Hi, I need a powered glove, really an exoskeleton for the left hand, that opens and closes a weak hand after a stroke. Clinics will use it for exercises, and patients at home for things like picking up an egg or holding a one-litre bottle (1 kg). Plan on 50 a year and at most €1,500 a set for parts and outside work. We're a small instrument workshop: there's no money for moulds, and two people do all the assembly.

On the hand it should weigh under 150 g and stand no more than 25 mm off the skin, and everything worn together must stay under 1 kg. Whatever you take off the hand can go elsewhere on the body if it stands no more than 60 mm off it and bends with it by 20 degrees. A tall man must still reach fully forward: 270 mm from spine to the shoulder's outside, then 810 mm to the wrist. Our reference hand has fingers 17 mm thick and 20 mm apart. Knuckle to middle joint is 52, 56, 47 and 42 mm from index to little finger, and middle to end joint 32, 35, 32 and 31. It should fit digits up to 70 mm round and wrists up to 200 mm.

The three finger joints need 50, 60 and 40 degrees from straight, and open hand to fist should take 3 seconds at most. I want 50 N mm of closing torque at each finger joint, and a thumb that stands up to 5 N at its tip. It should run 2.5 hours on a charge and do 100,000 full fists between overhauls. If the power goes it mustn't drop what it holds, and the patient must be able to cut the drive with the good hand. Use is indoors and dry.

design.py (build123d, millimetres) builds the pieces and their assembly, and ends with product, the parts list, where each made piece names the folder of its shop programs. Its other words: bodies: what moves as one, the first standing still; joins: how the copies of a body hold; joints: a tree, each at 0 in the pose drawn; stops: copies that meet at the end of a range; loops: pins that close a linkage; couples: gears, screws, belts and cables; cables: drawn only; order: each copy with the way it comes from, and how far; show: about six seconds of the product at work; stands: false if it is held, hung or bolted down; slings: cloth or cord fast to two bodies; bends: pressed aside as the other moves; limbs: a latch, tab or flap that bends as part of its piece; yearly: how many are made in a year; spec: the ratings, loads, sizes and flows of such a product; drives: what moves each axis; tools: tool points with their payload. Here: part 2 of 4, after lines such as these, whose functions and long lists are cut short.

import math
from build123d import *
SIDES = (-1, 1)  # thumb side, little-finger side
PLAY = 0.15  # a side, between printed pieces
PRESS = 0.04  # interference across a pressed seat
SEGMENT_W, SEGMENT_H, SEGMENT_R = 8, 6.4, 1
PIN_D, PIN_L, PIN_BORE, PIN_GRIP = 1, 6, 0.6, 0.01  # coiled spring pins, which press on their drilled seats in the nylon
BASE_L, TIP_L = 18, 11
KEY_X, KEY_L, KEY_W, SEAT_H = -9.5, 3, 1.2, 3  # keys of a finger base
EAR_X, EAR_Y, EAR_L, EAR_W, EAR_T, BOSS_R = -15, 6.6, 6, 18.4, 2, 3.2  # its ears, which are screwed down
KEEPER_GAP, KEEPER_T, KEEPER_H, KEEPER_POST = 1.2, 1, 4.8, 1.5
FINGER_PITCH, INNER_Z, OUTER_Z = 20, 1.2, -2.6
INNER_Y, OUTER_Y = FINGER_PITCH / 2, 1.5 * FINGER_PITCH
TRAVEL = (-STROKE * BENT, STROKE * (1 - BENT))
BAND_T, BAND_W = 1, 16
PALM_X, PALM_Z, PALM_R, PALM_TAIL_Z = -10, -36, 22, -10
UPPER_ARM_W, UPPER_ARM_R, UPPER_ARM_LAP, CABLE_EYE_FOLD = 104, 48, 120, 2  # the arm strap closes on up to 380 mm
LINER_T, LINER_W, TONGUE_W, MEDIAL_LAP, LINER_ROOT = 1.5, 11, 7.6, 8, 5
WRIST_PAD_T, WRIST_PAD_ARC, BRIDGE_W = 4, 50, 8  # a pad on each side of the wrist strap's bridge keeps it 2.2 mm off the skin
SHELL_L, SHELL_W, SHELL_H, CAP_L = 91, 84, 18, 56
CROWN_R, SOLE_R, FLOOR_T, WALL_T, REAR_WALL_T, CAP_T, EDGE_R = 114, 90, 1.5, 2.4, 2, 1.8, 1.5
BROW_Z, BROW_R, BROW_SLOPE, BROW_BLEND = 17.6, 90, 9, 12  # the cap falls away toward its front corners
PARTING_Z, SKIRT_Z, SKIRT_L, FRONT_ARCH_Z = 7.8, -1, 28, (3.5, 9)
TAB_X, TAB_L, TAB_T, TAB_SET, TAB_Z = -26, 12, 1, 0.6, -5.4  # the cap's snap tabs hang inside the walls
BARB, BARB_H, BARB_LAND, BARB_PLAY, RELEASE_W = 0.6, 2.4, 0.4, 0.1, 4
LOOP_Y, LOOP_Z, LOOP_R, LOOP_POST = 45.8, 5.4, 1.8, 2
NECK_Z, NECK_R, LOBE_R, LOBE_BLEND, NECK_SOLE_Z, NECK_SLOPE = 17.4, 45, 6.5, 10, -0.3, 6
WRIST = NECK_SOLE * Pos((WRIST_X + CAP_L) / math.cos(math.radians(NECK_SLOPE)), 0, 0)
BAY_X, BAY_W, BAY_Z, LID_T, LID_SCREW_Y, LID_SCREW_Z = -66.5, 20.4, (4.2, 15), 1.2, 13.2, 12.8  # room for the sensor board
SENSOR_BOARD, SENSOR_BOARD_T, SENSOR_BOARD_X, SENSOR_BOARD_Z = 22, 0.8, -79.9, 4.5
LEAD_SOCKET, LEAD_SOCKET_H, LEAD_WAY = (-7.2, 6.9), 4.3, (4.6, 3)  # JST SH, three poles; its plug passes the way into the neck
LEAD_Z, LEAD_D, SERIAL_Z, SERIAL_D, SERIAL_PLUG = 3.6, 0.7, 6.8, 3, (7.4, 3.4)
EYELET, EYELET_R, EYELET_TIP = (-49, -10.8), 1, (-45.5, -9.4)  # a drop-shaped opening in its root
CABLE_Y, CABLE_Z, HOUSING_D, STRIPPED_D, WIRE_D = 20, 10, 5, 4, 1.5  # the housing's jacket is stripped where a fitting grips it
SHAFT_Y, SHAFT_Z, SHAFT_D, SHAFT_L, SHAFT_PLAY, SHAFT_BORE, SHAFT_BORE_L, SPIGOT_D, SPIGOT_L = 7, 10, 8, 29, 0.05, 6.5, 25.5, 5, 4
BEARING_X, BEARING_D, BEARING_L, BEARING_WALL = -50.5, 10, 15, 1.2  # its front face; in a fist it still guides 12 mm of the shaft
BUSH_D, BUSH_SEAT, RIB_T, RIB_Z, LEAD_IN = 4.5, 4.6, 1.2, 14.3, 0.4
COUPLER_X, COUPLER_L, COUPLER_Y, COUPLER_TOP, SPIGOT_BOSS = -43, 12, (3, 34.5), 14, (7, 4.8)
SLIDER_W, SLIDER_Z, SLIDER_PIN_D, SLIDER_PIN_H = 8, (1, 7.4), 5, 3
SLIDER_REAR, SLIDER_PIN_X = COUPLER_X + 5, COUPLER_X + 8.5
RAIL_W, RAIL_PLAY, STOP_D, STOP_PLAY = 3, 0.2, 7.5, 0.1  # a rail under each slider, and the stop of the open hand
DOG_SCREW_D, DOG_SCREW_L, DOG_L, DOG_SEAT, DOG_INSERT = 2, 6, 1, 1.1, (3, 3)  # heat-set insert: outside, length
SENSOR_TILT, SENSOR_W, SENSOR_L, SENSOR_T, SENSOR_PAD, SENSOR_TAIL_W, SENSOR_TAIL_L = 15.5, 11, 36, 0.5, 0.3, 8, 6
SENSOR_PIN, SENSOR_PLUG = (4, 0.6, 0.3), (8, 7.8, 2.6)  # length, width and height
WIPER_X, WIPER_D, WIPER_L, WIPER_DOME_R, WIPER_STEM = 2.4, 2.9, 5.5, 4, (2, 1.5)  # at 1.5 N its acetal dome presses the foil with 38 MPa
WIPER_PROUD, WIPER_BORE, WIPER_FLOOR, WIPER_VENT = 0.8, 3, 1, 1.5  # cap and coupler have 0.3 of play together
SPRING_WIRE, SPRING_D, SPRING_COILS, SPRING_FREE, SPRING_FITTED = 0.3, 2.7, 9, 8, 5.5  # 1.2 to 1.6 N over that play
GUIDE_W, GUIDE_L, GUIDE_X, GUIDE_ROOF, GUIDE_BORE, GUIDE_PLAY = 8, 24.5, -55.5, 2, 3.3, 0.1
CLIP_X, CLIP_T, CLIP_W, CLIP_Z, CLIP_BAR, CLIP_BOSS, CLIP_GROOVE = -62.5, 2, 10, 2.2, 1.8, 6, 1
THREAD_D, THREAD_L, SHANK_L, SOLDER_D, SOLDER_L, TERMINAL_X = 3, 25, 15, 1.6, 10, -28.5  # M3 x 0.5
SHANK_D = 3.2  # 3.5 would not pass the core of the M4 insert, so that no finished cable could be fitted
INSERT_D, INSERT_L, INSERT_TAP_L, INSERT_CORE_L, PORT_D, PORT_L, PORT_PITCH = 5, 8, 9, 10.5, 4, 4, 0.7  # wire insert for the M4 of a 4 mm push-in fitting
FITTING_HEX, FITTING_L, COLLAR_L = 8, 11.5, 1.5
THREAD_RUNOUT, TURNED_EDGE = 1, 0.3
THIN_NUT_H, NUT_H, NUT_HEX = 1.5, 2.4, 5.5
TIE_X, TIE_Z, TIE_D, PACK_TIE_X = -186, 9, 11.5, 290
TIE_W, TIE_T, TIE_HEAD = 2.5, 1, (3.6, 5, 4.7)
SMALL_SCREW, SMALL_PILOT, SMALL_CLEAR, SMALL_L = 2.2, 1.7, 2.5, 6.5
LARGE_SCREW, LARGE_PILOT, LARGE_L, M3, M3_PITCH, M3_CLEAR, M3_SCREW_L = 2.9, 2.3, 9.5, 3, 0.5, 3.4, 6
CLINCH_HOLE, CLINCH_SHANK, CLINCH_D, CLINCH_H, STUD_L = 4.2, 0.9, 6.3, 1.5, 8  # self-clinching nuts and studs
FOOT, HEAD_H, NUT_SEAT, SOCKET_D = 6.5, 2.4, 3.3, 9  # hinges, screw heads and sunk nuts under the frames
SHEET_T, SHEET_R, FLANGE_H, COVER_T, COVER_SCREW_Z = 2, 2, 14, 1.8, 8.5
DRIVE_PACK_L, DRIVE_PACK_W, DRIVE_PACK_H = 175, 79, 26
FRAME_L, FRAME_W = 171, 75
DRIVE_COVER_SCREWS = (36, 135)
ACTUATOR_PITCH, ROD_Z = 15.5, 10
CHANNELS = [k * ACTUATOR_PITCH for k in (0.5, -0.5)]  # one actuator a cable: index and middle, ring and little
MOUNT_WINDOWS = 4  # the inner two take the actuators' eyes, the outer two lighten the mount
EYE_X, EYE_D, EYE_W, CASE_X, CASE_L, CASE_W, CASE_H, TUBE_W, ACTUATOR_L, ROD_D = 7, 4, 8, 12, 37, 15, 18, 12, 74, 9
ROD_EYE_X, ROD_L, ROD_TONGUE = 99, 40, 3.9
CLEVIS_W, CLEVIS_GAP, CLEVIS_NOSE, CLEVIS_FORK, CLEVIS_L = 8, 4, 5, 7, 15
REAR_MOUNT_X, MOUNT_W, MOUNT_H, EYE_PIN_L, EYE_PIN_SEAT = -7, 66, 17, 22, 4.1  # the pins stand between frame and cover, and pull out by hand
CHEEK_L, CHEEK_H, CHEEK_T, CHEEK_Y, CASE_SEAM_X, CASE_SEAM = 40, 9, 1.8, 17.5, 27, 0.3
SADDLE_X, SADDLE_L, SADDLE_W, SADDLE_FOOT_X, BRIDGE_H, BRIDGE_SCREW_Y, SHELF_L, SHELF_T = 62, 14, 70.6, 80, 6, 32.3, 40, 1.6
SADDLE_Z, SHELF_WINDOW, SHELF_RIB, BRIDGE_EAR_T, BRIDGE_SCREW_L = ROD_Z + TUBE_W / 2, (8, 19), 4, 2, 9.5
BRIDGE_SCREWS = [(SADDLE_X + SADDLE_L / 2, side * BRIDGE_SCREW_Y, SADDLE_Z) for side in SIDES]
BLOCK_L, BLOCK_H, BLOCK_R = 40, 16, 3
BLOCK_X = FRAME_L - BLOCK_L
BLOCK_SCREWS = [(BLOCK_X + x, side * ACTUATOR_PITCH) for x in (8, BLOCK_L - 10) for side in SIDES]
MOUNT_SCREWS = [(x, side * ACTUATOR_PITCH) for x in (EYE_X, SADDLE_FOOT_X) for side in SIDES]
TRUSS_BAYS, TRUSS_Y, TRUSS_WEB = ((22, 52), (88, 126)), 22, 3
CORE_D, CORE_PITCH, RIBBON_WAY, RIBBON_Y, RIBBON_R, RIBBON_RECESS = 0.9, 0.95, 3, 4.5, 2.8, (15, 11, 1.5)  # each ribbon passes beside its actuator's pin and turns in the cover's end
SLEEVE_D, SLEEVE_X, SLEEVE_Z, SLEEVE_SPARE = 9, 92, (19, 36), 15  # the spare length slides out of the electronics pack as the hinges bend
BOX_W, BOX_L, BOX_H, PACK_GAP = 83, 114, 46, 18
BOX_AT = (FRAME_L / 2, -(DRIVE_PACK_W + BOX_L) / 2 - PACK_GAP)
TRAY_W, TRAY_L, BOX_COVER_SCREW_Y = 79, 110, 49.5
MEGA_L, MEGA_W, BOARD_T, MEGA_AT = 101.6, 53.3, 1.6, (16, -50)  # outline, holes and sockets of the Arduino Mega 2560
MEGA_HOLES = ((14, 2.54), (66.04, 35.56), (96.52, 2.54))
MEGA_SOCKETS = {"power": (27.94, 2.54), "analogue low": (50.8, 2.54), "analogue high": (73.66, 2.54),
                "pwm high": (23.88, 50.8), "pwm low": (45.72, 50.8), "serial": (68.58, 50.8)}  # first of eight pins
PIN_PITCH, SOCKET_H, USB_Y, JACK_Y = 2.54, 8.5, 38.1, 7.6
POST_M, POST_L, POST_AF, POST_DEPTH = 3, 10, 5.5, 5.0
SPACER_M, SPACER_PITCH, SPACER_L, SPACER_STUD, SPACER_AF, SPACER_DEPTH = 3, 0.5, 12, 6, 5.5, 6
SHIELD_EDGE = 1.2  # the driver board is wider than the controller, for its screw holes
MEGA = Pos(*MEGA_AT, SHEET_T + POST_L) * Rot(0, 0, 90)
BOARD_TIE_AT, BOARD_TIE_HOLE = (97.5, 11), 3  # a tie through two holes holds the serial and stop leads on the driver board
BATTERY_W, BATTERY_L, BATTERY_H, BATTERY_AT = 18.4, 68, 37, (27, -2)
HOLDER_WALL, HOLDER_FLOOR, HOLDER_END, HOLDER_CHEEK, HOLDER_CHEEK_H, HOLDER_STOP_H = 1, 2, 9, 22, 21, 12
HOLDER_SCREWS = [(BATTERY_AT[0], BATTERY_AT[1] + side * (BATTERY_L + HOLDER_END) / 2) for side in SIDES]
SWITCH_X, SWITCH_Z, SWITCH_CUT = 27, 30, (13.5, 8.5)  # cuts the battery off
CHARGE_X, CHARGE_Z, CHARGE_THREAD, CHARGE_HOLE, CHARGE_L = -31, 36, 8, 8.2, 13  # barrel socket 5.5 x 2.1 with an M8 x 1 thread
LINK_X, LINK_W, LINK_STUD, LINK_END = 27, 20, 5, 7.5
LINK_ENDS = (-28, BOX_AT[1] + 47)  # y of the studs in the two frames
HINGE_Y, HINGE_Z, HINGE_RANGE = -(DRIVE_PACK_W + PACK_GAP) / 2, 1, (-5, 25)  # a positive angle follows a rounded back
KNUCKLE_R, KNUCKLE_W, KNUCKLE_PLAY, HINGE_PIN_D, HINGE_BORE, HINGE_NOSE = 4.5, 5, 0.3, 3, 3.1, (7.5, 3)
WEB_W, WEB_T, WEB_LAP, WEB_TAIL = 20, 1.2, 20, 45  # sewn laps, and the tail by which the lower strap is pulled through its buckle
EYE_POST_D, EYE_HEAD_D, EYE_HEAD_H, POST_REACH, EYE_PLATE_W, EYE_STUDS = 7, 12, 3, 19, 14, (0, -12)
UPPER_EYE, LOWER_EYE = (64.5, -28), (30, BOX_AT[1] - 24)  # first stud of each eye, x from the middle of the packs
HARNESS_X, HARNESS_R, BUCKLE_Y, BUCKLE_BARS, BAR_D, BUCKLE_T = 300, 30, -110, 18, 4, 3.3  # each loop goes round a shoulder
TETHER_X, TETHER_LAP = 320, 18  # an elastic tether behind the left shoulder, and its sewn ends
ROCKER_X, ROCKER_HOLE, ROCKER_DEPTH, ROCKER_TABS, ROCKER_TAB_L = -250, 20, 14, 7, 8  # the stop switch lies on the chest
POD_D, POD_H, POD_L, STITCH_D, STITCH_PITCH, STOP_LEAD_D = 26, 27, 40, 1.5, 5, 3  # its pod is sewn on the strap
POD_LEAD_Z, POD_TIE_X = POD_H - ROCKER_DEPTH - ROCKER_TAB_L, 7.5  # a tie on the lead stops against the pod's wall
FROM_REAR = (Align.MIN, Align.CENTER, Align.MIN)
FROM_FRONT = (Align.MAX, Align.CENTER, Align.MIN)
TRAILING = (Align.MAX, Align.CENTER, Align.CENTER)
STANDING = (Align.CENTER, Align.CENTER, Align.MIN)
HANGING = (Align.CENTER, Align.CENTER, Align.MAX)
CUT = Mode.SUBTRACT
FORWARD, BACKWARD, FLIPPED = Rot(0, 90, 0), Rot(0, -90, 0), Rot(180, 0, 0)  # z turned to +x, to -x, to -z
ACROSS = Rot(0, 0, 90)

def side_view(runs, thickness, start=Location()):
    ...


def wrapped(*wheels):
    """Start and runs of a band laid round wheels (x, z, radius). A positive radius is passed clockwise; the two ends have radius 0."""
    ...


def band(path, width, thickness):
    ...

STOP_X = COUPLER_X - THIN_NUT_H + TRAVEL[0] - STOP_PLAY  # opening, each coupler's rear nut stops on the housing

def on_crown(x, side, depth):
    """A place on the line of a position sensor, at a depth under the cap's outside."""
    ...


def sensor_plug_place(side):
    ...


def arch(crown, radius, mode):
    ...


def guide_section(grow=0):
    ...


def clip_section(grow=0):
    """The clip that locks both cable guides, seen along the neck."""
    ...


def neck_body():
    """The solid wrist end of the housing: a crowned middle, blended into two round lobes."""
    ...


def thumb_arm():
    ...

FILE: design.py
def make_housing():
    inside, wall_x = SHELL_W - 2 * WALL_T, REAR_WALL_T - CAP_L
    with BuildPart() as housing:
        with BuildSketch(Plane.YZ):  # arched tray
            with Locations((0, PARTING_Z)):
                Rectangle(SHELL_W, 2 * SHELL_H, align=(Align.CENTER, Align.MAX))
            Rectangle(inside, 4 * SHELL_H, mode=CUT)
            with BuildSketch(mode=Mode.ADD):
                Rectangle(SHELL_W, 2 * SHELL_H)
                arch(FLOOR_T, SOLE_R + FLOOR_T, Mode.INTERSECT)
            arch(0, SOLE_R, CUT)
        extrude(amount=-CAP_L)
        with BuildSketch(Plane.YZ.offset(-CAP_L)):  # rear wall, on which the cap lies
            Rectangle(inside, 2 * SHELL_H)
            arch(SHELL_H - CAP_T, CROWN_R - CAP_T, Mode.INTERSECT)
            arch(0, SOLE_R, CUT)
        extrude(amount=REAR_WALL_T)
        with BuildSketch(Plane.YZ.offset(wall_x)):  # boss of the linear bearings
            with Locations((0, SHAFT_Z)):
                SlotCenterToCenter(2 * SHAFT_Y, BEARING_D + 2 * BEARING_WALL)
            arch(SHELL_H - CAP_T - PLAY, CROWN_R - CAP_T - PLAY, Mode.INTERSECT)
        extrude(amount=BEARING_X - wall_x)
        add(neck_body())

        for y, z in ((side * y, z) for side in SIDES for y, z in ((INNER_Y, INNER_Z), (OUTER_Y, OUTER_Z))):  # seats of the finger bases
            with BuildSketch(Plane.YZ.offset(-LINER_ROOT - PLAY)):
                with Locations((y, z + SEAT_H)):
                    Rectangle(SEGMENT_W + 2 * (KEY_W + FLOOR_T), SHELL_H, align=(Align.CENTER, Align.MAX))
                arch(FLOOR_T / 2, SOLE_R, CUT)
            extrude(amount=LINER_ROOT + PLAY - BASE_L)
            with Locations([(EAR_X, y + ear * EAR_Y, z + SEGMENT_H - EAR_T) for ear in SIDES]):
                Cylinder(BOSS_R, SEGMENT_H + EAR_T, align=HANGING)
                Cylinder(SMALL_PILOT / 2, SHELL_H, align=HANGING, mode=CUT)
            with Locations((-BASE_L, y, z + SLIDER_Z[0] - RAIL_PLAY)):
                Box(-SLIDER_REAR - BASE_L - TRAVEL[0], RAIL_W, SEAT_H, align=(Align.MAX, Align.CENTER, Align.MAX))
            with Locations((0, y, z)):
                Box(BASE_L + PLAY, SEGMENT_W + 2 * PLAY, SEGMENT_H, align=FROM_FRONT, mode=CUT)
                with Locations((KEY_X, 0, 0)):
                    Box(KEY_L + PLAY, SEGMENT_W + 2 * (KEY_W + PLAY), SEGMENT_H, align=STANDING, mode=CUT)
                Box(2 * (LINER_ROOT + PLAY), LINER_W + 4 * PLAY, SHELL_H, mode=CUT)
        with BuildSketch(Plane.YZ):  # bosses and rails end at the sole
            arch(0, SOLE_R, Mode.ADD)
        extrude(amount=wall_x, mode=CUT)
        with Locations([(0, side * SHELL_W / 2, SKIRT_Z) for side in SIDES]):  # the cap's skirt comes down here
            Box(SKIRT_L + PLAY, 2 * (WALL_T + PLAY), SHELL_H, align=FROM_FRONT, mode=CUT)

        add(thumb_arm())
        with BuildSketch(Plane.XZ.offset(inside / 2 - PLAY)):
            with Locations(EYELET):
                Circle(EYELET_R)
            tip = Vector(EYELET_TIP) - Vector(EYELET)
            flanks = [tip.normalized().rotate(Axis.Z, side * math.degrees(math.acos(EYELET_R / tip.length))) * EYELET_R for side in SIDES]
            Polygon(*(Vector(EYELET) + corner for corner in (flanks[0], tip, flanks[1])), align=None)
        extrude(amount=SHELL_H, mode=CUT)

        for side in SIDES:
            with Locations((TAB_X, side * inside / 2, TAB_Z + BARB_H + BARB_PLAY)):  # blind pocket for the cap's barb; a blade pushed up through the sole frees it
                Box(TAB_L + 2 * PLAY, 2 * (BARB + PLAY), BARB_H + BARB_PLAY, align=HANGING, mode=CUT)
                Box(RELEASE_W, 2 * (BARB + PLAY), SHELL_H / 2, align=HANGING, mode=CUT)
            with Locations(on_crown(-CAP_L, side, CAP_T)):  # way out for the sensor's tail
                Box(2 * REAR_WALL_T, SENSOR_W + 2 * PLAY, 2 * (SENSOR_PAD + SENSOR_T + PLAY), mode=CUT)
            with Locations(sensor_plug_place(side) * Pos(2 * PLAY, 0, 0)):  # room to push its plug on
                Box(SENSOR_PLUG[0] + SENSOR_PIN[0] + 1, SENSOR_PLUG[1] + 2 * PLAY, SENSOR_PLUG[2] + 2 * PLAY, align=TRAILING, mode=CUT)
            with Locations(Pos(BEARING_X, side * SHAFT_Y, SHAFT_Z) * BACKWARD):  # linear bearing, and the shaft's way
                Cylinder((BEARING_D - PRESS) / 2, BEARING_L, align=STANDING, mode=CUT)
                Cylinder(SHAFT_D / 2 + 2 * PLAY, SHELL_L, align=STANDING, mode=CUT)
                Cone(BEARING_D / 2 + LEAD_IN, BEARING_D / 2 - LEAD_IN, 2 * LEAD_IN, align=STANDING, mode=CUT)
            extrude(Pos(GUIDE_X, side * CABLE_Y, CABLE_Z) * guide_section(GUIDE_PLAY), amount=-SHELL_L, mode=CUT)
            with Locations(Pos(STOP_X, side * CABLE_Y, CABLE_Z) * BACKWARD):  # the stop, the terminal's way, and room for the fitting
                Cylinder(STOP_D / 2, STOP_X - wall_x, align=STANDING)
                Cylinder(SHANK_D / 2 + 0.5, STOP_X + CAP_L, align=STANDING, mode=CUT)
            with Locations(Pos(GUIDE_X - GUIDE_L, side * CABLE_Y, CABLE_Z) * BACKWARD):
                Cylinder(FITTING_HEX * 0.6, SHELL_L, align=STANDING, mode=CUT)
            with Locations(Pos(-SHELL_L, side * CABLE_Y, CABLE_Z) * Rot(-side * 65, 0, 0)):  # scallop that frees the fitting's collar
                Cylinder(FITTING_HEX * 0.4, 2 * LOBE_R, align=STANDING, mode=CUT)
            with Locations(Pos(-SHELL_L, side * LID_SCREW_Y, LID_SCREW_Z) * FORWARD):
                Cylinder(SMALL_PILOT / 2, SMALL_L, align=STANDING, mode=CUT)

        extrude(clip_section(PLAY), amount=CLIP_T / 2 + PLAY, both=True, mode=CUT)  # the clip goes in from below
        with Locations((CLIP_X, 0, CLIP_Z)):
            Box(CLIP_T + 2 * PLAY, 2 * (CABLE_Y + PLAY) + CLIP_W, SHELL_H, align=HANGING, mode=CUT)
            Cylinder(SMALL_PILOT / 2, SMALL_L + 1, align=STANDING, mode=CUT)
        with Locations((CLIP_X, 0, CLIP_Z + CLIP_BAR)):
            Cylinder(CLIP_BOSS / 2 + PLAY, SHELL_H, align=HANGING, mode=CUT)

        with Locations((BAY_X, 0, BAY_Z[0])):  # bay and slots for the sensor board
            Box(SHELL_L, BAY_W, BAY_Z[1] - BAY_Z[0], align=FROM_FRONT, mode=CUT)
        with Locations((SENSOR_BOARD_X + SENSOR_BOARD / 2 + 0.1, 0, SENSOR_BOARD_Z)):
            Box(SHELL_L, SENSOR_BOARD + 2 * PLAY, SENSOR_BOARD_T + PLAY, align=FROM_FRONT, mode=CUT)
        with Locations((BAY_X, 0, LEAD_Z)):  # sensor leads
            Box(LEAD_WAY[0], SHELL_W, LEAD_WAY[1], align=TRAILING, mode=CUT)

        with BuildSketch(Plane(WRIST * FORWARD)) as bridge:  # bridge over the wrist strap
            Rectangle(BAND_T + 2 * PLAY + FLOOR_T, BRIDGE_W, align=(Align.MIN, Align.CENTER))
            fillet(bridge.vertices().group_by(Axis.X)[-1], SEGMENT_R)
        extrude(amount=(BAND_W + 1) / 2 + KEEPER_POST, both=True)
        with Locations(WRIST):
            Box(BAND_W + 1, BRIDGE_W, BAND_T + 2 * PLAY, align=HANGING, mode=CUT)
    return housing.part


def make_cap():
    inside, rise = SHELL_W - 2 * WALL_T, Vector(-1, 0, 0).rotate(Axis.Y, BROW_SLOPE)
    with BuildPart() as room:
        with BuildSketch(Plane.YZ.offset(-CAP_T)):
            Rectangle(inside, 2 * SHELL_H)
            arch(SHELL_H - CAP_T, CROWN_R - CAP_T, Mode.INTERSECT)
        extrude(amount=-CAP_L)
        with BuildSketch(Plane.YZ):
            arch(BROW_Z - CAP_T, BROW_R - CAP_T, Mode.ADD)
        extrude(amount=2 * CAP_L, dir=rise, mode=Mode.INTERSECT)
    with BuildPart() as cap:
        with BuildSketch(Plane.YZ):
            with Locations((0, SKIRT_Z)):
                Rectangle(SHELL_W, SHELL_H, align=(Align.CENTER, Align.MIN))
            arch(SHELL_H, CROWN_R, Mode.INTERSECT)
        extrude(amount=-CAP_L)
        with BuildSketch(Plane.YZ):
            arch(BROW_Z, BROW_R, Mode.ADD)
        extrude(amount=2 * CAP_L, dir=rise, mode=Mode.INTERSECT)
        fillet(cap.edges().filter_by(GeomType.BSPLINE).sort_by(Axis.Z)[-1], BROW_BLEND)
        fillet(cap.edges().filter_by(lambda edge: edge.center().Z > PARTING_Z and (abs(edge.center().Y) > SHELL_W / 2 - 0.1 or edge.center().X > -0.1)).filter_by(Axis.Z, reverse=True), EDGE_R)
        add(room.part, mode=CUT)
        with Locations((-SKIRT_L, 0, SKIRT_Z)):
            Box(CAP_L, SHELL_W, PARTING_Z - SKIRT_Z, align=FROM_FRONT, mode=CUT)
        with BuildSketch(Plane.YZ):  # the fingers come out under the front wall
            with BuildLine():
                left, right = ((side * inside / 2, FRONT_ARCH_Z[0]) for side in SIDES)
                ThreePointArc(left, (0, FRONT_ARCH_Z[1]), right)
                Polyline(right, (inside / 2, SKIRT_Z), (-inside / 2, SKIRT_Z), left)
            make_face()
        extrude(amount=-CAP_T, mode=CUT)
        with Locations((BEARING_X + 0.05, 0, RIB_Z)):  # a rib keeps the linear bearings in their seats
            Box(RIB_T, 2 * SHAFT_Y + BEARING_D, SHELL_H - CAP_T - RIB_Z, align=FROM_REAR)
        for side in SIDES:
            with Locations(on_crown(-CAP_L, side, CAP_T + SENSOR_PAD)):  # flat bed for the position sensor
                Box(SENSOR_L, SENSOR_W, 2 * SENSOR_PAD, align=FROM_REAR)
            with BuildSketch(Plane.YZ.offset(TAB_X)):  # snap tab, strained by 0.6% as it goes in
                face, back, barb = (side * (inside / 2 + out) for out in (-TAB_SET, -TAB_SET - TAB_T, BARB))
                root, catch = PARTING_Z + WALL_T, TAB_Z + BARB_H
                corners = [(face, root), (face, catch), (barb, catch), (barb, catch - BARB_LAND), (face, TAB_Z), (back, TAB_Z), (back, root)]
                Polygon(*corners[::-side], align=None)
            extrude(amount=TAB_L / 2, both=True)
            with Locations(Pos(PALM_X, side * LOOP_Y, LOOP_Z) * FORWARD):  # loop for the palm strap
                Cylinder(LOOP_R, BAND_W + 1 + 2 * LOOP_POST)
            with Locations([(PALM_X + end * (BAND_W + 1 + LOOP_POST) / 2, side * (LOOP_Y + SHELL_W / 2 - 1) / 2, LOOP_Z) for end in SIDES]):
                Box(LOOP_POST, LOOP_Y - SHELL_W / 2 + 1, 2 * LOOP_R)
    return cap.part


def make_neck_lid():
    with BuildPart() as lid:
        with BuildSketch(Plane.YZ):
            with Locations((0, sum(BAY_Z) / 2)):
                RectangleRounded(SENSOR_BOARD + 2, BAY_Z[1] - BAY_Z[0] + 1, EDGE_R)
            with Locations((0, LID_SCREW_Z)):
                SlotCenterToCenter(2 * LID_SCREW_Y, 2 * SMALL_SCREW)
            with Locations([(side * LID_SCREW_Y, LID_SCREW_Z) for side in SIDES]):
                Circle(SMALL_CLEAR / 2, mode=CUT)
            with Locations((0, SERIAL_Z)):
                RectangleRounded(*SERIAL_PLUG, 0.5, mode=CUT)
        extrude(amount=-LID_T)
    return lid.part


# ---- Couplers: each moves the drive blades of two fingers. The finger that touches first curls on at its free joints, so its partner goes on closing
def wiper_place(side):
    """Where a wiper touches its sensor, from the coupler's rear face."""
    return on_crown(WIPER_X, side, CAP_T + SENSOR_PAD + SENSOR_T)


def coupler(side):
    inner, outer = (z + SLIDER_Z[1] for z in (INNER_Z, OUTER_Z))
    with BuildPart() as bar:
        with BuildSketch(Plane.YZ):
            near, far, reach = *COUPLER_Y, SLIDER_W / 2 + 1
            corners = [(near, inner), (INNER_Y + reach, inner), (OUTER_Y - reach, outer), (far, outer), (far, COUPLER_TOP), (near, COUPLER_TOP)]
            Polygon(*[(side * y, z) for y, z in corners[::side]], align=None)
            arch(SHELL_H - CAP_T - 0.8, CROWN_R - CAP_T - 0.8, Mode.INTERSECT)
        extrude(amount=COUPLER_L)
        with Locations(wiper_place(side)):
            with Locations((0, side * WIPER_BORE / 2, -WIPER_PROUD)):  # clear of the sensor
                Box(2 * COUPLER_L, SENSOR_W + 1 + WIPER_BORE, SEGMENT_H, align=STANDING, mode=CUT)
            with Locations((0, 0, -WIPER_PROUD)):  # well for the wiper and its spring; the powder runs out of its floor
                Box(2 * WIPER_X, 2 * WIPER_X, WIPER_L + SPRING_FITTED + WIPER_FLOOR - WIPER_PROUD, align=HANGING)
            Hole(WIPER_BORE / 2, WIPER_L + SPRING_FITTED)
            Hole(WIPER_VENT / 2)
        with Locations(Pos(0, side * CABLE_Y, CABLE_Z) * FORWARD):
            Cylinder(BUSH_SEAT / 2 + BEARING_WALL, COUPLER_L, align=STANDING)
            Hole(BUSH_SEAT / 2)
        with Locations(Pos(0, side * SHAFT_Y, SHAFT_Z) * FORWARD):
            Cylinder(SPIGOT_BOSS[0] / 2, SPIGOT_BOSS[1], align=STANDING)
            Cylinder(SPIGOT_D / 2 + 0.05, SPIGOT_L + PLAY, align=STANDING, mode=CUT)
        with Locations([(SLIDER_PIN_X - COUPLER_X, side * y, z) for y, z in ((INNER_Y, inner), (OUTER_Y, outer))]):
            Cylinder(SLIDER_PIN_D / 2 + PLAY, SLIDER_PIN_H + 0.2, align=STANDING, mode=CUT)
            Cylinder(DOG_SCREW_D / 2 + 0.2, SHELL_H, align=STANDING, mode=CUT)  # a key reaches the blade screw
    return bar.part


def make_index_coupler():
    return coupler(-1)


def make_little_coupler():
    return coupler(1)


def make_wiper():
    with BuildPart() as wiper:
        with BuildSketch(Plane.XZ):
            rim = (WIPER_D / 2, math.sqrt(WIPER_DOME_R**2 - (WIPER_D / 2) ** 2) - WIPER_DOME_R)
            with BuildLine():
                TangentArc((0, 0), rim, tangent=(1, 0))
                Polyline(rim, (WIPER_D / 2, -WIPER_L), (0, -WIPER_L), (0, 0))
            make_face()
        revolve(axis=Axis.Z)
        with Locations((0, 0, -WIPER_L)):  # the stem centres the spring
            Cylinder(WIPER_STEM[0] / 2, WIPER_STEM[1], align=HANGING)
    return wiper.part


def make_wiper_spring():
    return sleeve(SPRING_D, SPRING_D - 2 * SPRING_WIRE, SPRING_FITTED)


def make_guide_shaft():
    with BuildPart() as shaft:
        Cylinder((SHAFT_D - SHAFT_PLAY) / 2, SHAFT_L, align=STANDING)
        Cylinder(SPIGOT_D / 2, SPIGOT_L, align=HANGING)
        chamfer([shaft.edges().sort_by(Axis.Z)[k] for k in (0, -1)], TURNED_EDGE)
        with Locations((0, 0, SHAFT_L)):
            Hole(SHAFT_BORE / 2, SHAFT_BORE_L)
    return shaft.part


def insert_hole():
    """The terminal's bore, tapped at its mouth for the wire insert."""
    Hole(GUIDE_BORE / 2)
    Hole((INSERT_D - PORT_PITCH) / 2, INSERT_CORE_L)
    Hole(INSERT_D / 2, INSERT_TAP_L)


def make_cable_guide():
    with BuildPart() as guide:
        extrude(guide_section(), amount=-GUIDE_L)
        with Locations([(CLIP_X - GUIDE_X, side * GUIDE_W / 2, 0) for side in SIDES]):
            Box(CLIP_T + 2 * GUIDE_PLAY, 2 * CLIP_GROOVE, GUIDE_W, mode=CUT)
        with Locations(Pos(-GUIDE_L, 0, 0) * BACKWARD):
            insert_hole()
    return guide.part


def make_guide_clip():
    with BuildPart() as clip:
        extrude(clip_section(), amount=CLIP_T / 2, both=True)
        with Locations((CLIP_X, 0, CLIP_Z)):
            Cylinder(CLIP_BOSS / 2, CLIP_BAR, align=STANDING)
            Hole(SMALL_CLEAR / 2)
    return clip.part


def make_terminal():
    """Threaded tip at the origin; the wire rope is soldered into the shank."""
    with BuildPart() as terminal:
        Cylinder(THREAD_D / 2, THREAD_L, align=STANDING)
        with Locations((0, 0, THREAD_L)):
            Cone(THREAD_D / 2, SHANK_D / 2, TURNED_EDGE, align=STANDING)
        with Locations((0, 0, THREAD_L + SHANK_L)):
            Cylinder(SHANK_D / 2, SHANK_L - TURNED_EDGE, align=HANGING)
        chamfer([terminal.edges().sort_by(Axis.Z)[k] for k in (0, -1)], TURNED_EDGE)
        with Locations((0, 0, THREAD_L + SHANK_L)):
            Hole(SOLDER_D / 2, SOLDER_L)
    return terminal.part


def make_sensor_board():
    with BuildPart() as board:
        Box(SENSOR_BOARD, SENSOR_BOARD, SENSOR_BOARD_T, align=STANDING)
    return board.part


# ---- Actuator pack
def channel_runs(width):
    radius = SHEET_R + SHEET_T / 2
    flange = FLANGE_H - SHEET_R - SHEET_T
    return [flange, (-90, radius), width - 2 * (SHEET_R + SHEET_T), (-90, radius), flange]


def channel_section(width):
    return side_view(channel_runs(width), SHEET_T, Pos((SHEET_T - width) / 2, 0, FLANGE_H) * Rot(0, 90, 0))


def truss_windows():
    """Four triangles round a diagonal cross, in each bay of the actuator frame."""
    with BuildSketch() as windows:
        for x0, x1 in TRUSS_BAYS:
            corners = [(x0, -TRUSS_Y), (x1, -TRUSS_Y), (x1, TRUSS_Y), (x0, TRUSS_Y)]
            for k in range(4):
                with BuildSketch():
                    Polygon(corners[k - 1], corners[k], ((x0 + x1) / 2, 0), align=None)
                    offset(amount=-TRUSS_WEB - SHEET_R)
                    offset(amount=SHEET_R)
    return windows.sketch


def upper_eye(side):
    return Pos(FRAME_L / 2 + side * UPPER_EYE[0], UPPER_EYE[1], 0) * Rot(0, 0, -90)


def lower_eye(side):
    return Pos(FRAME_L / 2 + side * LOWER_EYE[0], LOWER_EYE[1], 0) * Rot(0, 0, 90 - 90 * side)


def studs(frame):
    """Where studs carry the links and strap eyes under a frame (0: actuators, 1: electronics), in the pack's coordinates."""
    links = [(FRAME_L / 2 + side * LINK_X + way * LINK_STUD, LINK_ENDS[frame]) for side in SIDES for way in SIDES]
    eyes = [((upper_eye, lower_eye)[frame](side) * Pos(x, 0, 0)).position for side in SIDES for x in EYE_STUDS]
    return links + [(eye.X, eye.Y) for eye in eyes]

def make_actuator_frame():
    with BuildPart() as frame:
        extrude(ACROSS * channel_section(FRAME_W), amount=FRAME_L, dir=(1, 0, 0))
        extrude(truss_windows(), amount=SHEET_T, mode=CUT)
        with Locations(*MOUNT_SCREWS, *BLOCK_SCREWS):
            Hole(M3_CLEAR / 2)
        with Locations(*studs(0)):
            Hole(M3 / 2)
        with Locations([Pos(x, 0, COVER_SCREW_Z) * Rot(90, 0, 0) for x in DRIVE_COVER_SCREWS]):
            Hole(CLINCH_HOLE / 2)
    return frame.part


def make_rear_mount():
    with BuildPart() as mount:
        with BuildSketch(Plane.YZ.offset(CASE_X)):
            with Locations((0, SHEET_T + MOUNT_H / 2)):
                RectangleRounded(MOUNT_W, MOUNT_H, 3)
            with Locations((0, ROD_Z)), GridLocations(ACTUATOR_PITCH, 0, MOUNT_WINDOWS, 1):
                Rectangle(EYE_W + 0.4, EYE_W + 0.4, mode=CUT)
        extrude(amount=REAR_MOUNT_X - CASE_X)
        for y in (-CHEEK_Y, CHEEK_Y - CHEEK_T):  # a cheek beside each actuator
            with BuildSketch(Plane.XZ.offset(y)) as cheek:
                with Locations((CASE_X, ROD_Z)):
                    Rectangle(CHEEK_L, CHEEK_H, align=(Align.MIN, Align.CENTER))
                fillet(cheek.vertices().group_by(Axis.X)[-1], BLOCK_R)
            extrude(amount=CHEEK_T)
        with Locations([(0, y, SHEET_T + MOUNT_H - RIBBON_RECESS[2]) for y in CHANNELS]):
            with Locations((CASE_X, RIBBON_Y / 2)):
                Box(*RIBBON_RECESS, align=FROM_FRONT, mode=CUT)
            with Locations((EYE_X, 0)):
                CounterSinkHole(EYE_PIN_SEAT / 2, EYE_PIN_SEAT / 2 + LEAD_IN, counter_sink_angle=90)
        with Locations([(x, y, SHEET_T) for x, y in MOUNT_SCREWS[:2]]):
            Cylinder(LARGE_PILOT / 2, LARGE_L, align=STANDING, mode=CUT)
    return mount.part


def make_saddle():
    with BuildPart() as saddle:
        with BuildSketch(Plane.YZ.offset(SADDLE_X)) as section:
            with Locations((0, SHEET_T)):
                Rectangle(SADDLE_W, SADDLE_Z - SHEET_T, align=(Align.CENTER, Align.MIN))
            chamfer(section.vertices().group_by(Axis.Y)[0], SHEET_R)
            with Locations([(y, ROD_Z) for y in CHANNELS]):
                Rectangle(TUBE_W + 0.4, TUBE_W, mode=CUT)
        extrude(amount=SADDLE_L)
        with Locations((SADDLE_X + SADDLE_L, 0, SHEET_T)):  # foot, with two bosses outside the rods
            Box(2 * (SADDLE_FOOT_X - SADDLE_X - SADDLE_L), MOUNT_W, SHEET_T, align=FROM_REAR)
        with Locations([(x, y, SHEET_T) for x, y in MOUNT_SCREWS[2:]]):
            Cylinder(LARGE_SCREW, LARGE_L, align=STANDING)
            Cylinder(LARGE_PILOT / 2, LARGE_L, align=STANDING, mode=CUT)
        with Locations(BRIDGE_SCREWS):
            Hole(SMALL_PILOT / 2, SMALL_L)
    return saddle.part


def make_ribbon_shelf():
    """Holds the actuators down, and keeps the clevis pins in over their whole travel; the ribbons lie and turn on it."""
    with BuildPart() as shelf:
        with Locations((SADDLE_X, 0, SADDLE_Z)):
            Box(SADDLE_L, SADDLE_W, SHELF_T, align=FROM_REAR)
            Box(SADDLE_L + SHELF_L, MOUNT_W - 2 * EYE_W, SHELF_T, align=FROM_REAR)
        with Locations([(SADDLE_X + SADDLE_L, side * (SHELF_WINDOW[1] + SHELF_RIB) / 2, SADDLE_Z) for side in SIDES]):
            Box(*SHELF_WINDOW, SHELF_T, align=FROM_REAR, mode=CUT)
        with Locations(BRIDGE_SCREWS):
            Hole(SMALL_CLEAR / 2)
    return shelf.part


def make_bridge():
    """A comb, open underneath, that is set over the ribbons once they lie on the shelf."""
    with BuildPart() as bridge:
        with BuildSketch(Plane.YZ.offset(SADDLE_X)):
            foot, upright = SADDLE_Z + SHELF_T, (Align.CENTER, Align.MIN)
            with Locations((0, foot)):
                Rectangle(SADDLE_W, BRIDGE_H - SHELF_T, align=upright)
            with Locations([(y, foot) for y in CHANNELS]):
                Rectangle(EYE_W, RIBBON_WAY, align=upright, mode=CUT)
            with Locations([(side * (BRIDGE_SCREW_Y + 1), foot + BRIDGE_EAR_T) for side in SIDES]):  # the screws' heads lie under the cover
                Rectangle(EYE_W - 1, BRIDGE_H, align=upright, mode=CUT)
        extrude(amount=SADDLE_L)
        with Locations(BRIDGE_SCREWS):
            Hole(SMALL_CLEAR / 2)
    return bridge.part


def make_guide_block():
    with BuildPart() as block:
        with BuildSketch(Plane.XY.offset(SHEET_T)):
            with Locations((BLOCK_X + BLOCK_L / 2, 0)):
                RectangleRounded(BLOCK_L, MOUNT_W, BLOCK_R)
        extrude(amount=BLOCK_H)
        with Locations([Pos(FRAME_L, y, ROD_Z) * FORWARD for y in CHANNELS]):
            insert_hole()
        with Locations([(x, y, SHEET_T) for x, y in BLOCK_SCREWS]):
            Hole(LARGE_PILOT / 2)
    return block.part


def cover_shell(length, width, height):
    with BuildPart() as shell:
        with Locations((0, 0, SHEET_T)):
            Box(length, width, height - SHEET_T, align=STANDING)
            chamfer(shell.edges().group_by(Axis.Z)[-1] + shell.edges().filter_by(Axis.Z), 0.5)
            Box(length - 2 * COVER_T, width - 2 * COVER_T, height - SHEET_T - COVER_T, align=STANDING, mode=CUT)
    return shell.part


def make_actuator_cover():
    with BuildPart() as cover:
        with Locations((FRAME_L / 2, 0, 0)):
            add(cover_shell(DRIVE_PACK_L, DRIVE_PACK_W, DRIVE_PACK_H))
        with Locations((0, 0, 0)):  # the rear mount stands out here
            Box(EYE_W, MOUNT_W + 1, SHEET_T + MOUNT_H + 0.5, align=STANDING, mode=CUT)
        with Locations([(0, y + RIBBON_Y, 0) for y in CHANNELS]):  # the ribbons turn in these notches
            Box(EYE_W, 6 * CORE_PITCH, DRIVE_PACK_H - COVER_T, align=STANDING, mode=CUT)
        with Locations([(x, side * (DRIVE_PACK_W / 2 - COVER_T - SHEET_T / 2), 0) for x in (0, FRAME_L) for side in SIDES]):  # slits at the flanges' ends
            Box(EYE_W, SHEET_T, FLANGE_H, align=STANDING, mode=CUT)
        with BuildSketch(Plane.YZ.offset(FRAME_L)):  # notches for the fittings
            with Locations([(y, 0) for y in CHANNELS]):
                SlotCenterToCenter(2 * ROD_Z, FITTING_HEX + 2, rotation=90)
        extrude(amount=EYE_W, mode=CUT)
        with BuildSketch(Plane.XZ.offset(DRIVE_PACK_W / 2)):  # notch for the sleeve
            with Locations((SLEEVE_X, 0)):
                SlotCenterToCenter(2 * SLEEVE_Z[0], SLEEVE_D + 0.4, rotation=90)
        extrude(amount=-COVER_T, mode=CUT)
        with Locations([Pos(x, 0, COVER_SCREW_Z) * Rot(90, 0, 0) for x in DRIVE_COVER_SCREWS]):
            Hole(M3_CLEAR / 2)
    return cover.part


# ---- Electronics pack
def board_posts():
    return [((MEGA * Pos(x, y, 0)).position.X, (MEGA * Pos(x, y, 0)).position.Y) for x, y in MEGA_HOLES]


def tray_studs():
    return [(x - BOX_AT[0], y - BOX_AT[1]) for x, y in studs(1)]


def make_electronics_frame():
    with BuildPart() as frame:
        extrude(channel_section(TRAY_W), amount=TRAY_L / 2, both=True)
        with Locations(*board_posts(), *HOLDER_SCREWS):
            Hole(M3_CLEAR / 2)
        with Locations(*tray_studs()):
            Hole(M3 / 2)
        with Locations([Pos(0, side * BOX_COVER_SCREW_Y, COVER_SCREW_Z) * FORWARD for side in SIDES]):
            Hole(CLINCH_HOLE / 2)
    return frame.part


def make_battery_holder():
    width, length = BATTERY_W + 2 * (PLAY + HOLDER_WALL), BATTERY_L + 2 * HOLDER_END
    with BuildPart() as holder:
        with BuildSketch(Plane.YZ.offset(BATTERY_AT[0])):
            with Locations((BATTERY_AT[1], SHEET_T)):
                Rectangle(length, HOLDER_STOP_H, align=(Align.CENTER, Align.MIN))
            with Locations((BATTERY_AT[1] + length / 2, SHEET_T)):
                Rectangle(HOLDER_END + HOLDER_CHEEK, HOLDER_CHEEK_H, align=(Align.MAX, Align.MIN))
        extrude(amount=width / 2, both=True)
        chamfer(holder.edges().filter_by(Axis.Y).group_by(Axis.Z)[0], SHEET_R)
        with Locations((*BATTERY_AT, SHEET_T + HOLDER_FLOOR)):
            Box(BATTERY_W + 2 * PLAY, BATTERY_L + 2 * PLAY, BOX_H, align=STANDING, mode=CUT)
        with Locations([(x, y, SHEET_T) for x, y in HOLDER_SCREWS]):
            Cylinder(LARGE_PILOT / 2, LARGE_L, align=STANDING, mode=CUT)
    return holder.part


def make_electronics_cover():
    battery_top = SHEET_T + HOLDER_FLOOR + BATTERY_H
    with BuildPart() as cover:
        add(cover_shell(BOX_W, BOX_L, BOX_H))
        with Locations([(BATTERY_AT[0], BATTERY_AT[1] + side * BATTERY_L / 4, battery_top + PLAY) for side in SIDES]):  # ribs over the battery
            Box(BATTERY_W / 2, COVER_T, BOX_H - battery_top - 1, align=STANDING)
        with BuildSketch(Plane.YZ):  # the frame's flanges show through the sides
            with Locations((0, SHEET_T)):
                Trapezoid(2 * BOX_COVER_SCREW_Y - 12, FLANGE_H - SHEET_T - 2, 55, align=(Align.CENTER, Align.MIN))
            with GridLocations(BOX_L - 2 * COVER_T - SHEET_T, 0, 2, 1):
                Rectangle(SHEET_T, 2 * FLANGE_H)
        extrude(amount=BOX_W, both=True, mode=CUT)
        with BuildSketch(Plane.XZ.offset(-BOX_L / 2)):  # notch for the sleeve and the leads
            with Locations((SLEEVE_X - BOX_AT[0], 0)):
                SlotCenterToCenter(2 * SLEEVE_Z[1], SLEEVE_D + 0.4, rotation=90)
        extrude(amount=COVER_T, mode=CUT)
        with BuildSketch(Plane.XZ.offset(BOX_L / 2)):  # USB socket, switch and charging socket
            with Locations((MEGA_AT[0] - USB_Y, 0)):
                Rectangle(14, 2 * (SHEET_T + POST_L + BOARD_T + SPACER_L))
            with Locations((SWITCH_X, SWITCH_Z)):
                Rectangle(*SWITCH_CUT, rotation=90)
            with Locations((CHARGE_X, CHARGE_Z)):
                Circle(CHARGE_HOLE / 2)
        extrude(amount=-COVER_T, mode=CUT)
        with Locations([Pos(0, side * BOX_COVER_SCREW_Y, COVER_SCREW_Z) * FORWARD for side in SIDES]):
            Hole(M3_CLEAR / 2)
    return cover.part


def make_driver_board():
    with BuildPart() as board:
        with Locations((0, -SHIELD_EDGE, 0)):
            Box(MEGA_L, MEGA_W + SHIELD_EDGE, BOARD_T, align=(Align.MIN, Align.MIN, Align.MIN))
        with Locations(*MEGA_HOLES):
            Hole(1.6)
        with Locations(BOARD_TIE_AT), GridLocations(0, SERIAL_D + STOP_LEAD_D + TIE_T, 1, 2):
            Hole(BOARD_TIE_HOLE / 2)
    return board.part


# ---- Hinges and harness
def leaf_plate(studs_y):
    """The plate of a hinge leaf, about the hinge's axis. The slanted ends of two plates meet at the end of the range."""
    way, lean = round(math.copysign(1, studs_y)), math.tan(math.radians(HINGE_RANGE[1] / 2))
    top, bottom, end = -HINGE_Z, -HINGE_Z - FOOT, studs_y + way * LINK_END
    with BuildPart() as plate:
        with BuildSketch(Plane.YZ):
            Polygon(*[(-way * lean * top, top), (-way * lean * bottom, bottom), (end, bottom), (end, top)][::way], align=None)
        extrude(amount=LINK_W / 2, both=True)
        fillet(plate.edges().filter_by(Axis.Z), 2)
        with Locations((0, studs_y, top - NUT_SEAT)):  # the nuts lie sunk, clear of the wearer's back
            Box(LINK_W, SOCKET_D, FOOT, align=HANGING, mode=CUT)
            with GridLocations(2 * LINK_STUD, 0, 2, 1):
                Hole(M3_CLEAR / 2)
    return plate.part


def make_hinge_fork():
    with BuildPart() as fork:
        add(leaf_plate(LINK_ENDS[0] - HINGE_Y))
        with Locations(FORWARD):
            Cylinder(KNUCKLE_R, LINK_W)
            Cylinder(KNUCKLE_R + KNUCKLE_PLAY, LINK_W - 2 * KNUCKLE_W, mode=CUT)
            Hole((HINGE_PIN_D - PRESS) / 2)
    return fork.part


def make_hinge_tongue():
    with BuildPart() as tongue:
        add(leaf_plate(LINK_ENDS[1] - HINGE_Y))
        with Locations([Pos(side * LINK_W / 2, 0, 0) * FORWARD for side in SIDES]):
            Cylinder(KNUCKLE_R + KNUCKLE_PLAY, 2 * (KNUCKLE_W + KNUCKLE_PLAY), mode=CUT)
        with BuildSketch(Plane.YZ):
            Circle(KNUCKLE_R)
            with Locations(Rot(0, 0, -HINGE_RANGE[0]) * Pos(0, -HINGE_Z)):  # the nose lands on the fork at the other end of the range
                Rectangle(*HINGE_NOSE, align=Align.MIN)
        extrude(amount=LINK_W / 2 - KNUCKLE_W - KNUCKLE_PLAY, both=True)
        with Locations(FORWARD):
            Hole(HINGE_BORE / 2)
    return tongue.part


def make_switch_pod():
    with BuildPart() as pod:
        Cylinder(POD_D / 2, POD_H, align=STANDING)
        fillet(pod.edges().sort_by(Axis.Z)[-1], SEGMENT_R)
        with BuildSketch():  # tabs, with holes for the stitches
            RectangleRounded(POD_L, WEB_W, 2 * EDGE_R)
            with GridLocations((POD_L + POD_D) / 2, STITCH_PITCH, 2, 3):
                Circle(STITCH_D / 2, mode=CUT)
        extrude(amount=FLOOR_T)
        Cylinder(POD_D / 2 - FLOOR_T, POD_H - COVER_T, align=STANDING, mode=CUT)
        Hole(ROCKER_HOLE / 2)
        with Locations(Pos(0, 0, POD_LEAD_Z) * FORWARD):  # for the lead
            Cylinder(STOP_LEAD_D / 2 + PLAY, POD_D, align=STANDING, mode=CUT)
    return pod.part


def make_strap_eye():
    height = WEB_W + 1
    with BuildPart() as eye:
        with BuildSketch():
            with Locations(((POST_REACH + EYE_STUDS[1]) / 2, 0)):
                SlotCenterToCenter(POST_REACH - EYE_STUDS[1], EYE_PLATE_W)
        extrude(amount=-FOOT)
        with Locations((POST_REACH, 0, 0)):  # the webbing goes round this post, under its head
            Cylinder(EYE_POST_D / 2, height, align=STANDING)
        with Locations((POST_REACH, 0, height)):
            Cylinder(EYE_HEAD_D / 2, EYE_HEAD_H, align=STANDING)
        fillet(eye.edges().sort_by(Axis.Z)[-1], 1)
        with Locations([Pos(x, 0, -FOOT) * FLIPPED for x in EYE_STUDS]):
            CounterBoreHole(M3_CLEAR / 2, SOCKET_D / 2, FOOT - NUT_SEAT)
    return eye.part


def web_radius(post_d):
    return (post_d + WEB_T) / 2 + 0.05


def harness_path(upper):
    """A shoulder strap from its eye to the buckle, seen from above, x from the middle of the packs; each end is folded back."""
    way, lap, tail = 1 if upper else -1, WEB_T + 0.3, WEB_LAP if upper else WEB_TAIL
    eye, turn = web_radius(EYE_POST_D), web_radius(BAR_D)
    post = ((upper_eye if upper else lower_eye)(1) * Pos(POST_REACH, 0, 0)).position
    x, y = post.X - FRAME_L / 2, post.Y
    bar = BUCKLE_Y + way * BUCKLE_BARS / 2
    corner = (HARNESS_X + turn - HARNESS_R, y + eye - HARNESS_R if upper else bar - tail - 2)
    slope = (corner[1] + way * (HARNESS_R - eye) - y) / (corner[0] - x)
    return wrapped((x + WEB_LAP, y + slope * WEB_LAP + way * (eye - lap), 0), (x, y, way * eye), (*corner, way * HARNESS_R), (HARNESS_X, bar, way * turn), (HARNESS_X + turn - lap, bar + way * tail, 0))


def make_upper_harness_strap():
    return band(harness_path(True), WEB_W, WEB_T)


def make_lower_harness_strap():
    return band(harness_path(False), WEB_W, WEB_T)


def tether_path():
    """From the shoulder strap round the cables and back. They slide in its eye, so that it draws in their slack and leaves them their reach."""
    eye, fold = (TIE_D + BAND_T) / 2, CABLE_EYE_FOLD
    neck = fold + (BAND_T + 0.1) / 2
    face = POST_REACH - UPPER_EYE[1] - web_radius(EYE_POST_D) - (WEB_T + BAND_T) / 2
    return wrapped((-TETHER_LAP / 2, face, 0), (-neck, face - fold, fold), (-neck, eye + fold, fold), (0, 0, -eye),
                   (neck, eye + fold, fold), (neck, face - fold, fold), (TETHER_LAP / 2, face, 0))


def make_cable_tether():
    return band(tether_path(), BAND_W, BAND_T)


# ---- Bought parts
def screw(d, length, head_d, head_h, tip=0.0):
    with BuildPart() as part:
        Cylinder(head_d / 2, head_h, align=STANDING)
        fillet(part.edges().sort_by(Axis.Z)[-1], 0.55 * head_h)
        Cylinder(d / 2, length - tip, align=HANGING)
        if tip:
            with Locations((0, 0, tip - length)):
                Cone(d / 10, d / 2, tip, align=HANGING)
        with Locations((0, 0, head_h)):  # cross recess
            Box(head_d / 2, d / 5, head_h, mode=CUT)
            Box(d / 5, head_d / 2, head_h, mode=CUT)
    return part.part


def make_small_screw():
    return screw(SMALL_SCREW, SMALL_L, 4.2, 1.8, tip=1.8)


def make_bridge_screw():
    return screw(SMALL_SCREW, BRIDGE_SCREW_L, 4.2, 1.8, tip=1.8)


def make_frame_screw():
    return screw(LARGE_SCREW, LARGE_L, 5.5, HEAD_H, tip=2.3)


def make_m3_screw():
    return screw(M3, M3_SCREW_L, 5.6, HEAD_H)


def make_stud():
    with BuildPart() as part:
        Cylinder(M3 / 2, STUD_L, align=STANDING)
        chamfer(part.edges().sort_by(Axis.Z)[-1], 0.36)
    return part.part


def make_clinch_nut():
    with BuildPart() as part:
        Cylinder(CLINCH_D / 2, CLINCH_H, align=STANDING)
        Cylinder(CLINCH_HOLE / 2, CLINCH_SHANK, align=HANGING)
        Hole(M3 / 2)
    return part.part


def make_blade_screw():
    with BuildPart() as part:
        Cylinder(DOG_SCREW_D / 2, DOG_SCREW_L - DOG_L, align=HANGING)
        chamfer(part.edges().sort_by(Axis.Z)[0], 0.24)
        Cylinder(PIN_D / 2, DOG_SCREW_L, align=HANGING)
        with BuildSketch():
            RegularPolygon(0.45, 6, major_radius=False)
        extrude(amount=-1.56, mode=CUT)
    return part.part


def dowel(d, length):
    with BuildPart() as pin:
        Cylinder(d / 2, length, align=STANDING)
        chamfer(pin.edges().filter_by(GeomType.CIRCLE), d / 10)
    return pin.part


def spring_pin():
    with BuildPart() as pin:
        add(dowel(PIN_D + PIN_GRIP, PIN_L))
        Hole(PIN_BORE / 2)
    return pin.part


def sleeve(outer, bore, length):
    with BuildPart() as part:
        Cylinder(outer / 2, length, align=STANDING)
        Hole(bore / 2)
    return part.part


def heat_set_insert(d, outer, length):
    with BuildPart() as part:
        Cylinder(outer / 2, length, align=HANGING)
        Hole(d / 2)
    return part.part


def nut(height, d=M3, across=NUT_HEX):
    with BuildPart() as part:
        with BuildSketch():
            RegularPolygon(across / 2, 6, major_radius=False)
        extrude(amount=height)
        Hole(d / 2)
    return part.part


def make_post_standoff():
    up = (Align.CENTER, Align.CENTER, Align.MIN)
    with BuildPart() as standoff:
        Cylinder(0.59 * POST_AF, POST_L, align=up)
        chamfer(standoff.edges().filter_by(GeomType.CIRCLE), 0.08 * POST_AF)  # turned ends, which cut the hexagon's corners
        with BuildSketch():
            RegularPolygon(POST_AF / 2, 6, major_radius=False, rotation=30)
        extrude(amount=POST_L, mode=Mode.INTERSECT)
        with Locations((0, 0, 0), (0, 0, POST_L - POST_DEPTH)):
            Cylinder(POST_M / 2, POST_DEPTH, align=up, mode=Mode.SUBTRACT)  # threads, at their major diameter
    return standoff.part


def make_spacer_standoff():
    up, down = (Align.CENTER, Align.CENTER, Align.MIN), (Align.CENTER, Align.CENTER, Align.MAX)
    with BuildPart() as standoff:
        Cylinder(0.59 * SPACER_AF, SPACER_L, align=up)
        chamfer(standoff.edges().filter_by(GeomType.CIRCLE), 0.08 * SPACER_AF)  # turned ends, which cut the hexagon's corners
        with BuildSketch():
            RegularPolygon(SPACER_AF / 2, 6, major_radius=False, rotation=30)
        extrude(amount=SPACER_L, mode=Mode.INTERSECT)
        with Locations((0, 0, SPACER_L)):
            Cylinder(SPACER_M / 2, SPACER_DEPTH, align=down, mode=Mode.SUBTRACT)  # female thread, at its major diameter
        Cylinder(SPACER_M / 2 - 0.65 * SPACER_PITCH, 1.5 * SPACER_PITCH, align=down)  # undercut
        with Locations((0, 0, -1.5 * SPACER_PITCH)):
            Cylinder(SPACER_M / 2, SPACER_STUD - 1.5 * SPACER_PITCH, align=down)  # stud
        chamfer(standoff.edges().group_by(Axis.Z)[0], 0.6 * SPACER_PITCH)
    return standoff.part


def make_fitting():
    with BuildPart() as fitting:
        Cylinder(FITTING_HEX / 2 - 0.1, FITTING_L, align=STANDING)
        with BuildSketch(Plane.XY.offset(2.5)):
            RegularPolygon(FITTING_HEX / 2, 6, major_radius=False)
        extrude(amount=4)
        Cylinder(PORT_D / 2, PORT_L, align=HANGING)
        Cylinder(FITTING_HEX / 2 - 1, FITTING_L + COLLAR_L, align=STANDING)
        with Locations((0, 0, FITTING_L + COLLAR_L)):
            Cylinder(FITTING_HEX / 2 - 0.1, COLLAR_L / 2, align=HANGING)
            Hole(STRIPPED_D / 2 + 0.05, FITTING_L - 1)
            Hole(WIRE_D / 2 + 0.3)
    return fitting.part


def make_position_sensor():
    with BuildPart() as sensor:
        with Locations((0, 0, -SENSOR_T)):
            Box(SENSOR_L, SENSOR_W, SENSOR_T, align=FROM_REAR)
            Box(SENSOR_TAIL_L - 1, SENSOR_TAIL_W, SENSOR_T, align=FROM_FRONT)
        with Locations([(-SENSOR_TAIL_L, k * PIN_PITCH, -SENSOR_T / 2) for k in (-1, 0, 1)]):  # crimped tabs, each with its pin
            Box(SENSOR_TAIL_L - 1.5, 1.6, SENSOR_T + 0.6, align=(Align.MIN, Align.CENTER, Align.CENTER))
            Box(*SENSOR_PIN, align=TRAILING)
    return sensor.part


def make_sensor_plug():
    with BuildPart() as plug:
        Box(*SENSOR_PLUG, align=TRAILING)
        with GridLocations(0, PIN_PITCH, 1, 3):
            Box(*SENSOR_PIN[:2], SENSOR_PIN[2] - PRESS, align=TRAILING, mode=CUT)
    return plug.part


def make_actuator():
    eye_end = EYE_X - EYE_D
    with BuildPart() as case:
        with Locations((CASE_X, 0, SHEET_T - ROD_Z)):
            Box(CASE_L, CASE_W, CASE_H, align=FROM_REAR)
        chamfer(case.edges().filter_by(Axis.X), 1)
        with BuildSketch(Plane.YZ.offset(CASE_X + CASE_SEAM_X)):  # seam of the case's front cover
            with Locations((0, SHEET_T - ROD_Z + CASE_H / 2)):
                Rectangle(CASE_W, CASE_H)
                RectangleRounded(CASE_W - 2 * CASE_SEAM, CASE_H - 2 * CASE_SEAM, EDGE_R, mode=CUT)
        extrude(amount=CASE_SEAM, mode=CUT)
        with Locations((CASE_X, 0, -TUBE_W / 2)):
            Box(ACTUATOR_L + eye_end - CASE_X, TUBE_W, TUBE_W, align=FROM_REAR)
        with Locations((eye_end, 0, -EYE_W / 2)):
            Box(CASE_X - eye_end, EYE_W, EYE_W, align=FROM_REAR)
        with Locations((EYE_X, 0, 0)):
            Hole(EYE_D / 2 + 0.05)
        with Locations(Pos(ACTUATOR_L + eye_end, 0, 0) * FORWARD):
            Hole(ROD_D / 2 + 0.05, ROD_L)
    return case.part


def make_actuator_rod():
    with BuildPart() as rod:
        with Locations(Pos(-CLEVIS_NOSE - 1, 0, 0) * BACKWARD):
            Cylinder(ROD_D / 2, ROD_L, align=STANDING)
        with BuildSketch():
            with Locations((-EYE_W / 2, 0)):
                SlotCenterToCenter(EYE_W, EYE_W - 0.4)
            Circle(EYE_D / 2, mode=CUT)
        extrude(amount=ROD_TONGUE / 2, both=True)
    return rod.part


def make_clevis():
    with BuildPart() as clevis:
        with Locations((-CLEVIS_NOSE, 0, -CLEVIS_W / 2)):
            Box(CLEVIS_NOSE + CLEVIS_FORK + 3, CLEVIS_W, CLEVIS_W, align=FROM_REAR)
        chamfer(clevis.edges().filter_by(Axis.Z), 1.5)
        with Locations(Pos(CLEVIS_L, 0, 0) * BACKWARD):
            Cylinder(CLEVIS_W / 2 - 0.7, CLEVIS_L - CLEVIS_FORK, align=STANDING)
            Cylinder(M3 / 2, CLEVIS_L, align=STANDING, mode=CUT)
        with Locations((CLEVIS_FORK, 0, -CLEVIS_GAP / 2)):
            Box(CLEVIS_L, CLEVIS_W, CLEVIS_GAP, align=FROM_FRONT, mode=CUT)
        Hole(EYE_D / 2)
    return clevis.part


def make_clevis_pin():
    with BuildPart() as pin:
        Cylinder(EYE_D / 2 - 0.02, CLEVIS_W + 1, align=HANGING)
        Cylinder(EYE_D / 2 + 1, 1, align=STANDING)
    return pin.part


def make_controller():
    with BuildPart() as mega:
        Box(MEGA_L, MEGA_W, BOARD_T, align=(Align.MIN, Align.MIN, Align.MIN))
        with Locations(*MEGA_HOLES):
            Hole(1.6)
        with Locations((0, 0, BOARD_T)):
            with Locations((-6.3, USB_Y)):
                Box(16, 12, 10.9, align=FROM_REAR)
            with Locations((-1.8, JACK_Y)):
                Box(12, 9, 10.9, align=FROM_REAR)
            with Locations((MEGA_L / 2, MEGA_W / 2)):
                Box(14, 14, 1.2, align=STANDING)
            with Locations([(x + 3.5 * PIN_PITCH, y) for x, y in MEGA_SOCKETS.values()]):
                Box(8 * PIN_PITCH, PIN_PITCH, SOCKET_H, align=STANDING)
                Box(8 * PIN_PITCH - 1, 1.2, SOCKET_H, align=STANDING, mode=CUT)
    return mega.part


def make_battery():
    with BuildPart() as battery:
        Box(BATTERY_W, BATTERY_L, BATTERY_H, align=STANDING)
        fillet(battery.edges().filter_by(Axis.Y), BATTERY_W / 3)
    return battery.part


def make_switch():
    length, width = SWITCH_CUT
    with BuildPart() as switch:
        Box(15, 10.5, 1.5, align=STANDING)
        Box(length - 0.1, width - 0.1, 10.5, align=HANGING)
        with BuildSketch(Plane.XZ):  # rocker
            Polygon((-5.4, 1.5), (5.4, 1.5), (5.4, 3.7), (0, 2), (-5.4, 2), align=None)
        extrude(amount=3.2, both=True)
        with BuildSketch(Plane.XZ):  # snap wedges
            Polygon((length / 2 - 0.1, -COVER_T), (length / 2 - 0.1, -7), (length / 2 + 0.5, -COVER_T), align=None)
            mirror(about=Plane.YZ)
        extrude(amount=2, both=True)
        with Locations((0, 0, -10.5), (5, 0, -10.5)):
            Box(0.8, 2.8, 6, align=HANGING)
    return switch.part


def make_stop_switch():
    radius = ROCKER_HOLE / 2 - 0.05
    with BuildPart() as switch:
        with BuildSketch(Plane.XZ):  # rocker
            Polygon((-8.3, 0), (8.3, 0), (8.3, 5.5), (0, 2.5), (-8.3, 2.5), align=None)
        extrude(amount=8.3, both=True)
        Cylinder(8.2, 6, align=STANDING, mode=Mode.INTERSECT)
        Cylinder(11.5, 2, align=STANDING)
        Cylinder(radius, ROCKER_DEPTH, align=HANGING)
        with BuildSketch(Plane.XZ):  # snap wedges
            Polygon((radius - 1, -COVER_T), (radius - 1, 1 - ROCKER_DEPTH), (radius + 0.5, -COVER_T), align=None)
            mirror(about=Plane.YZ)
        extrude(amount=2, both=True)
        with Locations([(0, side * ROCKER_TABS / 2, -ROCKER_DEPTH) for side in SIDES]):
            Box(4.8, 0.8, ROCKER_TAB_L, align=HANGING)
    return switch.part


def make_charging_socket():
    with BuildPart() as socket:
        Cylinder(5, 2, align=STANDING)
        Cylinder(CHARGE_THREAD / 2, 8, align=HANGING)
        Cylinder(3.25, CHARGE_L, align=HANGING)
        with Locations((0, 0, -7)):
            Cylinder(2.8, 9, align=STANDING, mode=CUT)
            Cylinder(1, 8, align=STANDING)
    return socket.part


def make_buckle():
    with BuildPart() as buckle:
        with Locations((0, 0, 0), (0, 0, WEB_W + 1 + BUCKLE_T)):
            Box(BAR_D + 2, BUCKLE_BARS + 3 * BAR_D, BUCKLE_T, align=HANGING)
        with Locations([(0, k * BUCKLE_BARS / 2, 0) for k in (-1, 0, 1)]):
            Cylinder(BAR_D / 2, WEB_W + 1, align=STANDING)
    return buckle.part
